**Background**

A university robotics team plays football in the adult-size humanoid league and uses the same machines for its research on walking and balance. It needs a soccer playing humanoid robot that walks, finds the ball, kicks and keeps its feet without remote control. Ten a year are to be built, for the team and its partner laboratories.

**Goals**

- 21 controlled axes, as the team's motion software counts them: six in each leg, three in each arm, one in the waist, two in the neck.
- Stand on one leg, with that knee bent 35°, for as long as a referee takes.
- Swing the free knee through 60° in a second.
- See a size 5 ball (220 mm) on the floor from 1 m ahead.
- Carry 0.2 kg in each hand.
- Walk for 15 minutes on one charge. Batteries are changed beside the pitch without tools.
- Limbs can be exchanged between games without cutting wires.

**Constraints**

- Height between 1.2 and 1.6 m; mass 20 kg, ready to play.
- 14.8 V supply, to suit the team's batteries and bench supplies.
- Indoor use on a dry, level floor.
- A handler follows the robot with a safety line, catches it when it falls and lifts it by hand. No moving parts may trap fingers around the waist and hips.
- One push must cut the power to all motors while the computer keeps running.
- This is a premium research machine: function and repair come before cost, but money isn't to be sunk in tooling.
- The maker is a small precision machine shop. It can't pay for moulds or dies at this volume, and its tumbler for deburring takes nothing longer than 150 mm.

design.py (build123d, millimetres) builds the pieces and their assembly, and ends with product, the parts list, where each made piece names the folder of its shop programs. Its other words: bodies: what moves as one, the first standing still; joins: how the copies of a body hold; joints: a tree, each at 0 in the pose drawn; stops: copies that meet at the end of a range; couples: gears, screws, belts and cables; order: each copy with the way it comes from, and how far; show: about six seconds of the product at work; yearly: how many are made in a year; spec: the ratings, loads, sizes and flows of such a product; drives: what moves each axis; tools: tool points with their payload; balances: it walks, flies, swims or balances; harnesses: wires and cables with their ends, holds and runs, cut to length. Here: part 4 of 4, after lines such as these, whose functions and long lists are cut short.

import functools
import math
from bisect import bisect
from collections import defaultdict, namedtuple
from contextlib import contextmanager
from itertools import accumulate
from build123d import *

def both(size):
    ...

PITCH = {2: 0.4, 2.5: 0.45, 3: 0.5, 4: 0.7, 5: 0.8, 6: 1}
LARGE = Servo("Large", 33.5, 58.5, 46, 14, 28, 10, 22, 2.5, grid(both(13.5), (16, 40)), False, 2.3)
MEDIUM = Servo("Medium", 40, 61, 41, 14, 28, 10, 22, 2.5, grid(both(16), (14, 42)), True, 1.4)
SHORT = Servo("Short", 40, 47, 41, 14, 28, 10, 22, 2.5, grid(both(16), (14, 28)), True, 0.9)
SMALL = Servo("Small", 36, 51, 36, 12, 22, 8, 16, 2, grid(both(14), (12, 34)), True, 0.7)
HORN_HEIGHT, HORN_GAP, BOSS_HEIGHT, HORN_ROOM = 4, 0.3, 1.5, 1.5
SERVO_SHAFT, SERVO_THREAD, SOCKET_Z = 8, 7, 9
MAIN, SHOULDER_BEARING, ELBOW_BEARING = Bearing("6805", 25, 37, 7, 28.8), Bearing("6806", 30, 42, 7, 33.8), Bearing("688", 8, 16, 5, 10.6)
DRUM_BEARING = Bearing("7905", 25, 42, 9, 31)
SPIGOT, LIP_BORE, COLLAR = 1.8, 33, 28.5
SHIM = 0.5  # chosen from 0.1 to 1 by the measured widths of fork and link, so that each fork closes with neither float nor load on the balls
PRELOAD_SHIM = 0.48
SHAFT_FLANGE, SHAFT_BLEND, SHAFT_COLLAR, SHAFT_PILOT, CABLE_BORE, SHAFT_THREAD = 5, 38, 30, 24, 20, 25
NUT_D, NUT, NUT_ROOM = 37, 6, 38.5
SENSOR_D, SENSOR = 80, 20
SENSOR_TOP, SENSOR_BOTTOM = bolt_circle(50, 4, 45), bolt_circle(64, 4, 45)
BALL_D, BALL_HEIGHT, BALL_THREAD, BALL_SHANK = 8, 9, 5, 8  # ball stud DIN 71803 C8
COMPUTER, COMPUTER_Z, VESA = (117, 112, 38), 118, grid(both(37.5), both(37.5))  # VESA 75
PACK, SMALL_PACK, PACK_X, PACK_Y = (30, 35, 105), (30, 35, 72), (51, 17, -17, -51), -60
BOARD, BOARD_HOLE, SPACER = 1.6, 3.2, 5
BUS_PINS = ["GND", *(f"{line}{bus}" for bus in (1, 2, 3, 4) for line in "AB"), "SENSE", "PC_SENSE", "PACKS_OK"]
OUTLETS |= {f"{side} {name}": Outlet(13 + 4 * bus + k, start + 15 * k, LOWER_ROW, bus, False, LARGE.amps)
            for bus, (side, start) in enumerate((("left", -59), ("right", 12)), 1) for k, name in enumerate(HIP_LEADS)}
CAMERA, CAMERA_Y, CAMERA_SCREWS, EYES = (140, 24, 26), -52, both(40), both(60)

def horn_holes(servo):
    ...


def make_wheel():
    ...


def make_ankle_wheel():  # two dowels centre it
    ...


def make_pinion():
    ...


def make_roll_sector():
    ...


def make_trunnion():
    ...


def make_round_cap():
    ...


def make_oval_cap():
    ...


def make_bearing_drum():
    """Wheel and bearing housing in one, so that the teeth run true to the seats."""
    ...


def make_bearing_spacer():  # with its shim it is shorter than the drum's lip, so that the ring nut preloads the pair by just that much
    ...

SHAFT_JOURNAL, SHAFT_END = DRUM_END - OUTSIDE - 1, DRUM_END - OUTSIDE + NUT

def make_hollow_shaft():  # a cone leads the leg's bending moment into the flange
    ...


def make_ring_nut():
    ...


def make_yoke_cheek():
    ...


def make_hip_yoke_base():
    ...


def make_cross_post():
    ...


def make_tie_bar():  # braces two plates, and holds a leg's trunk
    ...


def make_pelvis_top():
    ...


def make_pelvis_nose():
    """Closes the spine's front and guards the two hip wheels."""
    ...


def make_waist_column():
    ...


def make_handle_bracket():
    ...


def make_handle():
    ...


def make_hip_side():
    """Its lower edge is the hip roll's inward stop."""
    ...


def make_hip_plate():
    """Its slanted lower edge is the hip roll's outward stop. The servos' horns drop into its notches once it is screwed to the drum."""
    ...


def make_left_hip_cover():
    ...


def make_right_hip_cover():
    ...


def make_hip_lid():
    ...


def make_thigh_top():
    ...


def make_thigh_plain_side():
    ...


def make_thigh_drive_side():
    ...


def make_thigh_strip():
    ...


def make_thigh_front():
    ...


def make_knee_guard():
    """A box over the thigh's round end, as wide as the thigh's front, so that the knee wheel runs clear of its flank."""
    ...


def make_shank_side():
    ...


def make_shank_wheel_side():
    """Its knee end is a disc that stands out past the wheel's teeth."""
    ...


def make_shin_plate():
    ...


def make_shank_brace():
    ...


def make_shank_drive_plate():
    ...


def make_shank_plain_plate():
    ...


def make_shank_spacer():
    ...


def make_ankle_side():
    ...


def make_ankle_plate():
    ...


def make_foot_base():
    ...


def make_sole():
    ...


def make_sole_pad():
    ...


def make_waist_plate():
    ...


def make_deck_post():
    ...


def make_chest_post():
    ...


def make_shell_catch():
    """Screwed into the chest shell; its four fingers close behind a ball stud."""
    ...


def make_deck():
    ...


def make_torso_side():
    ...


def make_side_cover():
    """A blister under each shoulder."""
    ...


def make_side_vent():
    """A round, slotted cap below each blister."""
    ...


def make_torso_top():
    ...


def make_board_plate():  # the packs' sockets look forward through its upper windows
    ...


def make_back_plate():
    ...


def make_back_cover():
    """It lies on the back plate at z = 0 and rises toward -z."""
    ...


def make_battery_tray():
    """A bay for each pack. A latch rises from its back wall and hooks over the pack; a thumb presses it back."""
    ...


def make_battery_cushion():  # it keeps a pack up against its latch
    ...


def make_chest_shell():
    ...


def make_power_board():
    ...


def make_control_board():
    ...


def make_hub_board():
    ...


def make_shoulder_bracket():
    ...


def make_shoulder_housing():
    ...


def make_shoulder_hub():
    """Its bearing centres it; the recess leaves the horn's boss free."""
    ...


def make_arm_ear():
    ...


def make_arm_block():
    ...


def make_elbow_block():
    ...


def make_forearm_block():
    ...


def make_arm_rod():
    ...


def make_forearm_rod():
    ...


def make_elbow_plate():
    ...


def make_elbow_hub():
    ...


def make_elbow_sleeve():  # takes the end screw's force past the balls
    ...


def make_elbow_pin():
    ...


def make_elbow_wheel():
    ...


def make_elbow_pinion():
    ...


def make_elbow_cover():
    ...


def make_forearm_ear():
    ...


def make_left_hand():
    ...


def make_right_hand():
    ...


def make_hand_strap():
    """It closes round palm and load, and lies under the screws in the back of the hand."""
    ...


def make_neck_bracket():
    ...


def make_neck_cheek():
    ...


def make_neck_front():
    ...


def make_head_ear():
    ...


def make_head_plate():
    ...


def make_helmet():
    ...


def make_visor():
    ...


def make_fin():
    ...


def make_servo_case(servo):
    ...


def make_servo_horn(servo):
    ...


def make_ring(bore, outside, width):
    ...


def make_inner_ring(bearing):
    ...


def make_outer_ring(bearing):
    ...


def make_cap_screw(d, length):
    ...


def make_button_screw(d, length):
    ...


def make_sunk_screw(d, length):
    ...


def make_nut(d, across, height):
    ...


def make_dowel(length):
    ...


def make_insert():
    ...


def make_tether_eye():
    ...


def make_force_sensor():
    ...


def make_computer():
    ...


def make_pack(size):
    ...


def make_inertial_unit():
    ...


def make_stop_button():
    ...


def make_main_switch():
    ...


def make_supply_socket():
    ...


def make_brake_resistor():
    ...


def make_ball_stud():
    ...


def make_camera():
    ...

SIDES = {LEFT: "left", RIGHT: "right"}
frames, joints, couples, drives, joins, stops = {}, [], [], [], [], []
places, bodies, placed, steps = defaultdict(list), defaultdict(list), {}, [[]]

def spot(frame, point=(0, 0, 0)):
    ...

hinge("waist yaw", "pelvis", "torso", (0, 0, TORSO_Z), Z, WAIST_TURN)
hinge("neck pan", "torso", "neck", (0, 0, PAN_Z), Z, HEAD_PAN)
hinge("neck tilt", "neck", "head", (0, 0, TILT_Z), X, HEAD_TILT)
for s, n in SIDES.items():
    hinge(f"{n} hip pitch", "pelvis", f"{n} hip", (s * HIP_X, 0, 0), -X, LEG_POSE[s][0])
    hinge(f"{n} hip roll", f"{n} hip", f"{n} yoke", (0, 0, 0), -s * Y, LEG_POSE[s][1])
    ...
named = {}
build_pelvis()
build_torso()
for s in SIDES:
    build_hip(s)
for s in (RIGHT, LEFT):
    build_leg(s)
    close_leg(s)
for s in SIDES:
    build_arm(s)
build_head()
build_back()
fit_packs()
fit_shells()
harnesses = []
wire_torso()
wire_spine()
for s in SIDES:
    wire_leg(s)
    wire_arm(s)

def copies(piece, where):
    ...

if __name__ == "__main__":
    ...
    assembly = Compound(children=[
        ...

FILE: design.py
        *copies(make_servo_case(LARGE), places["Large servo case"]),  # Large servo case
        *copies(make_servo_horn(LARGE), places["Large servo horn"]),  # Large servo horn
        *copies(make_hollow_shaft(), places["Hollow shaft"]),  # Hollow shaft
        *copies(make_pelvis_top(), places["Pelvis top"]),  # Pelvis top
        *copies(make_handle_bracket(), places["Handle bracket"]),  # Handle bracket
        *copies(make_handle(), places["Handle"]),  # Handle
        *copies(make_tether_eye(), places["Tether eye"]),  # Tether eye
        *copies(make_nut(6, 10, 5.2), places["Eye nut"]),  # Eye nut
        *copies(make_waist_plate(), places["Waist plate"]),  # Waist plate
        *copies(make_deck_post(), places["Deck post"]),  # Deck post
        *copies(make_pinion(), places["Pinion"]),  # Pinion
        *copies(make_waist_column(), places["Waist column"]),  # Waist column
        *copies(make_bearing_drum(), places["Bearing drum"]),  # Bearing drum
        *copies(make_outer_ring(MAIN), places["Bearing 6805 outer ring"]),  # Bearing 6805 outer ring
        *copies(make_inner_ring(MAIN), places["Bearing 6805 inner ring"]),  # Bearing 6805 inner ring
        *copies(make_outer_ring(DRUM_BEARING), places["Bearing 7905 outer ring"]),  # Bearing 7905 outer ring
        *copies(make_inner_ring(DRUM_BEARING), places["Bearing 7905 inner ring"]),  # Bearing 7905 inner ring
        *copies(make_bearing_spacer(), places["Bearing spacer"]),  # Bearing spacer
        *copies(make_ring(DRUM_BEARING.bore + 0.1, SHAFT_COLLAR, PRELOAD_SHIM), places["Preload shim"]),  # Preload shim
        *copies(make_wheel(), places["Wheel"]),  # Wheel
        *copies(make_ring_nut(), places["Ring nut"]),  # Ring nut
        *copies(make_deck(), places["Deck"]),  # Deck
        *copies(make_inertial_unit(), places["Inertial unit"]),  # Inertial unit
        *copies(make_torso_side(), places["Torso side"]),  # Torso side
        *copies(make_servo_case(MEDIUM), places["Medium servo case"]),  # Medium servo case
        *copies(make_servo_horn(MEDIUM), places["Medium servo horn"]),  # Medium servo horn
        *copies(make_shoulder_housing(), places["Shoulder housing"]),  # Shoulder housing
        *copies(make_outer_ring(SHOULDER_BEARING), places["Bearing 6806 outer ring"]),  # Bearing 6806 outer ring
        *copies(make_inner_ring(SHOULDER_BEARING), places["Bearing 6806 inner ring"]),  # Bearing 6806 inner ring
        *copies(make_board_plate(), places["Board plate"]),  # Board plate
        *copies(make_chest_post(), places["Chest post"]),  # Chest post
        *copies(make_ball_stud(), places["Ball stud"]),  # Ball stud
        *copies(make_brake_resistor(), places["Brake resistor"]),  # Brake resistor
        *copies(make_ring(3.2, 6, SPACER), places["Board spacer"]),  # Board spacer
        *copies(make_power_board(), places["Power board"]),  # Power board
        *copies(make_control_board(), places["Control board"]),  # Control board
        *copies(make_battery_tray(), places["Battery tray"]),  # Battery tray
        *copies(make_insert(), places["Insert"]),  # Insert
        *copies(make_torso_top(), places["Torso top"]),  # Torso top
        *copies(make_servo_case(SMALL), places["Small servo case"]),  # Small servo case
        *copies(make_servo_horn(SMALL), places["Small servo horn"]),  # Small servo horn
        *copies(make_hip_plate(), places["Hip plate"]),  # Hip plate
        *copies(make_hip_lid(), places["Hip lid"]),  # Hip lid
        *copies(make_hip_side(), places["Hip side"]),  # Hip side
        *copies(make_thigh_drive_side(), places["Thigh drive side"]),  # Thigh drive side
        *copies(make_hub_board(), places["Hub board"]),  # Hub board
        *copies(make_thigh_plain_side(), places["Thigh plain side"]),  # Thigh plain side
        *copies(make_thigh_top(), places["Thigh top"]),  # Thigh top
        *copies(make_thigh_front(), places["Thigh front"]),  # Thigh front
        *copies(make_knee_guard(), places["Knee guard"]),  # Knee guard
        *copies(make_hip_yoke_base(), places["Hip yoke base"]),  # Hip yoke base
        *copies(make_yoke_cheek(), places["Yoke cheek"]),  # Yoke cheek
        *copies(make_round_cap(), places["Round cap"]),  # Round cap
        *copies(make_roll_sector(), places["Roll sector"]),  # Roll sector
        *copies(make_shank_drive_plate(), places["Shank drive plate"]),  # Shank drive plate
        *copies(make_shank_plain_plate(), places["Shank plain plate"]),  # Shank plain plate
        *copies(make_shank_spacer(), places["Shank spacer"]),  # Shank spacer
        *copies(make_shank_side(), places["Shank side"]),  # Shank side
        *copies(make_shank_wheel_side(), places["Shank wheel side"]),  # Shank wheel side
        *copies(make_shin_plate(), places["Shin plate"]),  # Shin plate
        *copies(make_oval_cap(), places["Oval cap"]),  # Oval cap
        *copies(make_shank_brace(), places["Shank brace"]),  # Shank brace
        *copies(make_ankle_plate(), places["Ankle plate"]),  # Ankle plate
        *copies(make_ankle_side(), places["Ankle side"]),  # Ankle side
        *copies(make_ankle_wheel(), places["Ankle wheel"]),  # Ankle wheel
        *copies(make_sole(), places["Sole"]),  # Sole
        *copies(make_force_sensor(), places["Force sensor"]),  # Force sensor
        *copies(make_sole_pad(), places["Sole pad"]),  # Sole pad
        *copies(make_foot_base(), places["Foot base"]),  # Foot base
        *copies(make_trunnion(), places["Trunnion"]),  # Trunnion
        *copies(make_ring(MAIN.bore, COLLAR, SHIM), places["Trunnion shim"]),  # Trunnion shim
        *copies(make_cross_post(), places["Cross post"]),  # Cross post
        *copies(make_tie_bar(), places["Tie bar"]),  # Tie bar
        *copies(make_left_hip_cover(), places["Left hip cover"]),  # Left hip cover
        *copies(make_right_hip_cover(), places["Right hip cover"]),  # Right hip cover
        *copies(make_thigh_strip(), places["Thigh strip"]),  # Thigh strip
        *copies(make_side_cover(), places["Side cover"]),  # Side cover
        *copies(make_side_vent(), places["Side vent"]),  # Side vent
        *copies(make_shoulder_hub(), places["Shoulder hub"]),  # Shoulder hub
        *copies(make_shoulder_bracket(), places["Shoulder bracket"]),  # Shoulder bracket
        *copies(make_servo_case(SHORT), places["Short servo case"]),  # Short servo case
        *copies(make_servo_horn(SHORT), places["Short servo horn"]),  # Short servo horn
        *copies(make_elbow_plate(), places["Elbow plate"]),  # Elbow plate
        *copies(make_elbow_hub(), places["Elbow hub"]),  # Elbow hub
        *copies(make_elbow_block(), places["Elbow block"]),  # Elbow block
        *copies(make_elbow_sleeve(), places["Elbow sleeve"]),  # Elbow sleeve
        *copies(make_outer_ring(ELBOW_BEARING), places["Bearing 688 outer ring"]),  # Bearing 688 outer ring
        *copies(make_inner_ring(ELBOW_BEARING), places["Bearing 688 inner ring"]),  # Bearing 688 inner ring
        *copies(make_ring(8, 10.5, 1), places["Shim"]),  # Shim
        *copies(make_forearm_block(), places["Forearm block"]),  # Forearm block
        *copies(make_forearm_rod(), places["Forearm rod"]),  # Forearm rod
        *copies(make_left_hand(), places["Left hand"]),  # Left hand
        *copies(make_hand_strap(), places["Hand strap"]),  # Hand strap
        *copies(make_nut(3, 5.5, 4), places["Lock nut"]),  # Lock nut
        *copies(make_forearm_ear(), places["Forearm ear"]),  # Forearm ear
        *copies(make_elbow_wheel(), places["Elbow wheel"]),  # Elbow wheel
        *copies(make_elbow_pin(), places["Elbow pin"]),  # Elbow pin
        *copies(make_ring(4.3, 12, 1), places["End washer"]),  # End washer
        *copies(make_elbow_pinion(), places["Elbow pinion"]),  # Elbow pinion
        *copies(make_elbow_cover(), places["Elbow cover"]),  # Elbow cover
        *copies(make_arm_rod(), places["Arm rod"]),  # Arm rod
        *copies(make_arm_block(), places["Arm block"]),  # Arm block
        *copies(make_arm_ear(), places["Arm ear"]),  # Arm ear
        *copies(make_right_hand(), places["Right hand"]),  # Right hand
        *copies(make_neck_bracket(), places["Neck bracket"]),  # Neck bracket
        *copies(make_neck_cheek(), places["Neck cheek"]),  # Neck cheek
        *copies(make_neck_front(), places["Neck front"]),  # Neck front
        *copies(make_head_ear(), places["Head ear"]),  # Head ear
        *copies(make_head_plate(), places["Head plate"]),  # Head plate
        *copies(make_camera(), places["Camera"]),  # Camera
        *copies(make_back_plate(), places["Back plate"]),  # Back plate
        *copies(make_computer(), places["Computer"]),  # Computer
        *copies(make_stop_button(), places["Stop button"]),  # Stop button
        *copies(make_nut(16, 19, 3), places["Stop button nut"]),  # Stop button nut
        *copies(make_main_switch(), places["Main switch"]),  # Main switch
        *copies(make_nut(6, 8, 2), places["Main switch nut"]),  # Main switch nut
        *copies(make_supply_socket(), places["Supply socket"]),  # Supply socket
        *copies(make_pack(PACK), places["Servo pack"]),  # Servo pack
        *copies(make_pack(SMALL_PACK), places["Computer pack"]),  # Computer pack
        *copies(make_battery_cushion(), places["Battery cushion"]),  # Battery cushion
        *copies(make_pelvis_nose(), places["Pelvis nose"]),  # Pelvis nose
        *copies(make_helmet(), places["Helmet"]),  # Helmet
        *copies(make_visor(), places["Visor"]),  # Visor
        *copies(make_fin(), places["Fin"]),  # Fin
        *copies(make_chest_shell(), places["Chest shell"]),  # Chest shell
        *copies(make_shell_catch(), places["Shell catch"]),  # Shell catch
        *copies(make_back_cover(), places["Back cover"]),  # Back cover
        *copies(make_button_screw(2.5, 6), places["Button screw M2.5x6"]),  # Button screw M2.5x6
        *copies(make_button_screw(2.5, 10), places["Button screw M2.5x10"]),  # Button screw M2.5x10
        *copies(make_button_screw(2.5, 16), places["Button screw M2.5x16"]),  # Button screw M2.5x16
        *copies(make_button_screw(3, 6), places["Button screw M3x6"]),  # Button screw M3x6
        *copies(make_button_screw(3, 8), places["Button screw M3x8"]),  # Button screw M3x8
        *copies(make_button_screw(3, 12), places["Button screw M3x12"]),  # Button screw M3x12
        *copies(make_button_screw(4, 8), places["Button screw M4x8"]),  # Button screw M4x8
        *copies(make_button_screw(4, 12), places["Button screw M4x12"]),  # Button screw M4x12
        *copies(make_button_screw(4, 16), places["Button screw M4x16"]),  # Button screw M4x16
        *copies(make_cap_screw(2, 6), places["Cap screw M2x6"]),  # Cap screw M2x6
        *copies(make_cap_screw(2, 8), places["Cap screw M2x8"]),  # Cap screw M2x8
        *copies(make_cap_screw(2, 12), places["Cap screw M2x12"]),  # Cap screw M2x12
        *copies(make_cap_screw(2.5, 6), places["Cap screw M2.5x6"]),  # Cap screw M2.5x6
        *copies(make_cap_screw(2.5, 8), places["Cap screw M2.5x8"]),  # Cap screw M2.5x8
        *copies(make_cap_screw(2.5, 10), places["Cap screw M2.5x10"]),  # Cap screw M2.5x10
        *copies(make_cap_screw(2.5, 12), places["Cap screw M2.5x12"]),  # Cap screw M2.5x12
        *copies(make_cap_screw(2.5, 35), places["Cap screw M2.5x35"]),  # Cap screw M2.5x35
        *copies(make_cap_screw(3, 8), places["Cap screw M3x8"]),  # Cap screw M3x8
        *copies(make_cap_screw(3, 10), places["Cap screw M3x10"]),  # Cap screw M3x10
        *copies(make_cap_screw(3, 12), places["Cap screw M3x12"]),  # Cap screw M3x12
        *copies(make_cap_screw(3, 14), places["Cap screw M3x14"]),  # Cap screw M3x14
        *copies(make_cap_screw(3, 16), places["Cap screw M3x16"]),  # Cap screw M3x16
        *copies(make_cap_screw(3, 20), places["Cap screw M3x20"]),  # Cap screw M3x20
        *copies(make_cap_screw(3, 25), places["Cap screw M3x25"]),  # Cap screw M3x25
        *copies(make_cap_screw(3, 30), places["Cap screw M3x30"]),  # Cap screw M3x30
        *copies(make_cap_screw(3, 35), places["Cap screw M3x35"]),  # Cap screw M3x35
        *copies(make_cap_screw(4, 10), places["Cap screw M4x10"]),  # Cap screw M4x10
        *copies(make_cap_screw(4, 12), places["Cap screw M4x12"]),  # Cap screw M4x12
        *copies(make_cap_screw(4, 16), places["Cap screw M4x16"]),  # Cap screw M4x16
        *copies(make_cap_screw(4, 22), places["Cap screw M4x22"]),  # Cap screw M4x22
        *copies(make_cap_screw(5, 16), places["Cap screw M5x16"]),  # Cap screw M5x16
        *copies(make_sunk_screw(3, 8), places["Sunk screw M3x8"]),  # Sunk screw M3x8
        *copies(make_sunk_screw(3, 12), places["Sunk screw M3x12"]),  # Sunk screw M3x12
        *copies(make_sunk_screw(3, 16), places["Sunk screw M3x16"]),  # Sunk screw M3x16
        *copies(make_sunk_screw(4, 10), places["Sunk screw M4x10"]),  # Sunk screw M4x10
        *copies(make_sunk_screw(4, 12), places["Sunk screw M4x12"]),  # Sunk screw M4x12
        *copies(make_sunk_screw(4, 16), places["Sunk screw M4x16"]),  # Sunk screw M4x16
        *copies(make_dowel(10), places["Dowel 3x10"]),  # Dowel 3x10
        *copies(make_dowel(16), places["Dowel 3x16"]),  # Dowel 3x16
        *copies(make_dowel(22), places["Dowel 3x22"]),  # Dowel 3x22
    ])

BLACK, BRIGHT = "#2c2c30 anodised", "aluminium"
SOFT, HARD, BENT = "aluminium 6061-T6", "aluminium 7075-T6", "aluminium 5052-H32"
MADE = [(SOFT, BLACK, ["Round cap", "Oval cap", "Yoke cheek", "Hip yoke base", "Left pelvis side", "Right pelvis side", "Pelvis top", "Waist column",
                       "Handle bracket", "Hip side", "Hip plate", "Hip lid", "Thigh top", "Thigh plain side", "Thigh drive side", "Thigh front", "Shank side",
                       "Shank brace", "Shank drive plate", "Shank plain plate", "Shank spacer", "Ankle side", "Ankle plate", "Foot base", "Waist plate", "Deck post", "Deck",
                       "Chest post", "Torso side", "Torso top", "Board plate", "Back plate", "Shoulder housing", "Shoulder hub", "Arm ear",
                       "Arm block", "Elbow block", "Forearm block", "Arm rod", "Forearm rod", "Elbow plate", "Elbow hub", "Forearm ear", "Head ear", "Head plate",
                       "Shoulder bracket", "Neck bracket", "Neck cheek", "Neck front", "Thigh strip", "Cross post", "Tie bar", "Shank wheel side", "Shin plate"]),
        (HARD, BRIGHT, ["Wheel", "Ankle wheel", "Trunnion", "Hollow shaft", "Ring nut", "Elbow wheel", "Elbow pinion", "Roll sector", "Bearing spacer", "Elbow sleeve"]),
        (HARD, BLACK, ["Sole", "Bearing drum"]),
        (BENT, BRIGHT, ["Handle"]),
        ("alloy steel 42CrMo4", "blackened steel", ["Pinion"]),
        ("stainless steel 303", "stainless steel", ["Elbow pin"]),
        ("PA12", "black plastic", ["Pelvis nose", "Knee guard", "Back cover", "Battery tray", "Elbow cover", "Left hand", "Right hand", "Visor", "Fin",
                                   "Left hip cover", "Right hip cover", "Left hip guard", "Right hip guard", "Waist guard", "Side vent", "Shell catch"]),
        ("PA12", "grey plastic", ["Side cover"]),
        ("PA12", "white paint", ["Helmet"]),
        ("PA12", "#e0200f paint", ["Chest shell"]),
        ("rubber", "black rubber", ["Sole pad"]),
        ("foam", "black rubber", ["Battery cushion"]),
        ("FR4", "black plastic", ["Power board", "Control board", "Hub board"])]


def thread(d, start, end, male=False, pitch=None):
    return {"male": male, "d": d, "pitch": pitch or PITCH[d], "from": list(start), "to": list(end)}


def servo_pieces(kind, name, grams):
    face, sides = kind.thick / 2, both(1) if kind.idler else (1,)
    return {f"{kind.name} servo case": {"bought": name, "finish": "black plastic", "grams": grams - 12,
                                        "threads": [thread(2.5, (*p, s * face), (*p, s * (face - SERVO_THREAD))) for p in kind.mounts for s in both(1)]},
            f"{kind.name} servo horn": {"bought": name, "finish": "aluminium", "grams": 12,
                                        "threads": [thread(kind.screw, (*p, s * (face + HORN_HEIGHT)), (*p, s * (face + HORN_GAP))) for p in horn_holes(kind) for s in sides]}}


STANDARDS = {"Cap screw": "ISO4762", "Button screw": "ISO7380", "Sunk screw": "ISO10642"}
pieces = {name: {"folder": name.lower().replace(" ", "_"), "material": material, "finish": finish} for material, finish, names in MADE for name in names}
pieces["Hollow shaft"]["threads"] = [thread(SHAFT_THREAD, (0, 0, SHAFT_END), (0, 0, SHAFT_JOURNAL), True, 1)]
pieces["Ring nut"]["threads"] = [thread(SHAFT_THREAD, (0, 0, 0), (0, 0, NUT), False, 1)]
pieces |= {name: {"bought": f"{STANDARDS[name.rpartition(' ')[0]]} {name.rpartition(' ')[2]}", "finish": "stainless steel"} for name in places if " screw M" in name}
pieces |= {f"Bearing {kind.name} {ring} ring": {"bought": f"BEARING {kind.name}"} for kind in (MAIN, ELBOW_BEARING) for ring in ("inner", "outer")}
pieces |= {f"Bearing 6806 {ring} ring": {"bought": "thin ball bearing 6806-2Z 30 x 42 x 7", "finish": "steel", "grams": 12} for ring in ("inner", "outer")}
pieces |= {f"Bearing 7905 {ring} ring": {"bought": "angular contact ball bearing 7905, 25 degrees, sealed, 25 x 42 x 9", "finish": "steel", "grams": grams}
           for ring, grams in (("inner", 17), ("outer", 26))}
pieces |= {name: {"bought": f"ISO2338 {name.split()[1]}", "finish": "steel"} for name in places if name.startswith("Dowel")}
pieces |= servo_pieces(LARGE, "RS-485 bus servo 14.8 V, 11.7 N m, 46 rpm, 272:1 gearbox, 12-bit encoder, current limit", 165)
pieces |= servo_pieces(MEDIUM, "RS-485 bus servo 14.8 V, 6 N m, 63 rpm, 200:1 gearbox, 12-bit encoder, with idler", 125)
pieces |= servo_pieces(SHORT, "RS-485 bus servo 14.8 V, 6 N m, 45 rpm, 353:1 gearbox, 12-bit encoder, with idler", 110)
pieces |= servo_pieces(SMALL, "RS-485 bus servo 14.8 V, 3 N m, 67 rpm, 193:1 gearbox, 12-bit encoder, with idler", 72)
pieces |= {
    "Insert": {"bought": "INSERT M3x6"},
    "Lock nut": {"bought": "ISO10511 M3"},
    "Hand strap": {"bought": "hook-and-loop strap, nylon, 25 wide, punched for three M3 screws", "finish": "black plastic", "grams": 5},
    "Eye nut": {"bought": "ISO4032 M6"},
    "Shim": {"bought": "shim ring 8 x 10.5 x 1", "finish": "steel", "grams": 0.3},
    "Trunnion shim": {"bought": "shim ring 25 x 28.5 x 0.5", "finish": "steel", "grams": 0.6},
    "Preload shim": {"bought": "precision shim ring 25 x 30, from a set of 0.36 to 0.60 in steps of 0.01", "finish": "steel", "grams": 0.8},
    "Ball stud": {"bought": "ball stud DIN 71803 C8, M5", "finish": "zinc steel", "grams": 4.5, "threads": [thread(BALL_THREAD, (0, 0, 0), (0, 0, -BALL_SHANK), True)]},
    "Brake resistor": {"bought": "aluminium-cased brake resistor, 1 ohm 50 W, with leads", "finish": "aluminium", "grams": 45},
    "End washer": {"bought": "large washer 4.3 x 12 x 1, DIN 9021", "finish": "steel", "grams": 0.8},
    "Board spacer": {"bought": "nylon spacer 3.2 x 6 x 5", "finish": "white plastic", "material": "PA6", "grams": 0.1},
    "Tether eye": {"bought": "eye bolt M6", "finish": "stainless steel", "grams": 25, "threads": [thread(6, (0, 0, 0), (0, 0, -13), True)]},
    "Force sensor": {"bought": "six-axis force and torque sensor, 80 x 20, RS-485, 9 to 24 V 1 W", "finish": "aluminium", "grams": 225,
                     "threads": [thread(4, (*p, SENSOR), (*p, SENSOR - 8)) for p in SENSOR_TOP] + [thread(4, (*p, 0), (*p, 8)) for p in SENSOR_BOTTOM]},
    "Computer": {"bought": "mini computer with fan and wireless, 12 to 19 V 25 W, VESA 75", "finish": "dark grey plastic", "grams": 520,
                 "threads": [thread(4, (*p, 0), (*p, 8)) for p in VESA]},
    "Servo pack": {"bought": "lithium-polymer battery 14.8 V 2700 mAh with protection and thermistor", "finish": "dark grey plastic", "grams": 270},
    "Computer pack": {"bought": "lithium-polymer battery 14.8 V 1500 mAh with protection and thermistor", "finish": "dark grey plastic", "grams": 170},
    "Inertial unit": {"bought": "six-axis inertial sensor, I2C, 3.3 V", "finish": "dark grey paint", "grams": 17},
    "Camera": {"bought": "stereo camera, 120 mm base, USB-C 5 V 2 W", "finish": "black plastic", "grams": 125,
               "threads": [thread(3, (x, 0, CAMERA[2] / 2), (x, 0, CAMERA[2] / 2 - 7)) for x in CAMERA_SCREWS]},
    "Stop button": {"bought": "latching stop switch, 16 mm, two break contacts, 24 V 1 A", "finish": "red plastic", "grams": 18, "threads": [thread(16, (0, 0, 0), (0, 0, -12), True, 1)]},
    "Main switch": {"bought": "toggle switch, two poles, 28 V 3 A", "finish": "steel", "grams": 6, "threads": [thread(6, (0, 0, 9), (0, 0, 0), True, 0.75)]},
    "Main switch nut": {"bought": "panel nut M6x0.75", "finish": "steel", "grams": 0.5, "threads": [thread(6, (0, 0, 0), (0, 0, 2), False, 0.75)]},
    "Supply socket": {"bought": "XT90 panel socket for a bench supply, 45 A", "finish": "black plastic", "grams": 14},
    "Stop button nut": {"bought": "panel nut M16x1", "finish": "steel", "grams": 3, "threads": [thread(16, (0, 0, 0), (0, 0, 3), False, 1)]}}

product = {
    "name": "Soccer humanoid robot",
    "yearly": 10,
    "pieces": pieces,
    "bodies": dict(bodies),
    # The inserts are melted in by their knurls, and screws and ring nuts in metal go in with medium thread-locker
    "joins": joins,
    "joints": joints,
    "stops": stops,
    "couples": couples,
    "drives": drives,
    "tools": [{"on": named["hand", s], "at": spot(placed[named["hand", s]], (-10 * s, 0, -90)), "payload_kg": 0.2} for s in SIDES],
    "balances": True,
    "harnesses": harnesses,
    "order": steps[0],
    "show": [{"move": {"neck pan": 50, "neck tilt": -30, "waist yaw": 8}, "seconds": 0.8},
             {"move": {"neck pan": -50, "neck tilt": -20, "waist yaw": -20, "left shoulder roll": 15, "right shoulder roll": 15}, "seconds": 1.0},
             {"move": {"neck pan": 0, "neck tilt": 15, "waist yaw": -25, "left hip pitch": -42, "left hip yaw": 9, "left knee": 20, "left ankle pitch": 15,
                       "left ankle roll": -8, "left shoulder pitch": -75, "left elbow": -25, "right shoulder roll": 20, "right hip pitch": -12,
                       "right knee": -5, "right ankle pitch": 7, "right ankle roll": -1}, "seconds": 1.3},
             {"move": {"neck tilt": 0, "waist yaw": 15, "left hip pitch": -3, "left knee": -60, "left ankle pitch": -20, "left shoulder pitch": 20,
                       "left shoulder roll": 30, "right shoulder pitch": -80, "right elbow": -30, "right hip pitch": 0.5, "right hip roll": -1,
                       "right knee": -1.5, "right ankle pitch": -2, "right ankle roll": 1}, "seconds": 1.0},
             {"move": {"neck tilt": -35, "waist yaw": -12, "left hip pitch": -5, "left hip roll": 6, "left knee": 0, "left ankle pitch": 0,
                       "left shoulder pitch": -145, "right shoulder pitch": -145, "right hip pitch": -1.5, "right hip roll": -3, "right hip yaw": 6,
                       "right knee": 0, "right ankle pitch": 0.5, "right ankle roll": 0.5}, "seconds": 1.3},
             {"move": {d["joint"]: 0 for d in drives}, "seconds": 1.3}],
    "spec": {"grams": 20000, "volts": 14.8}}
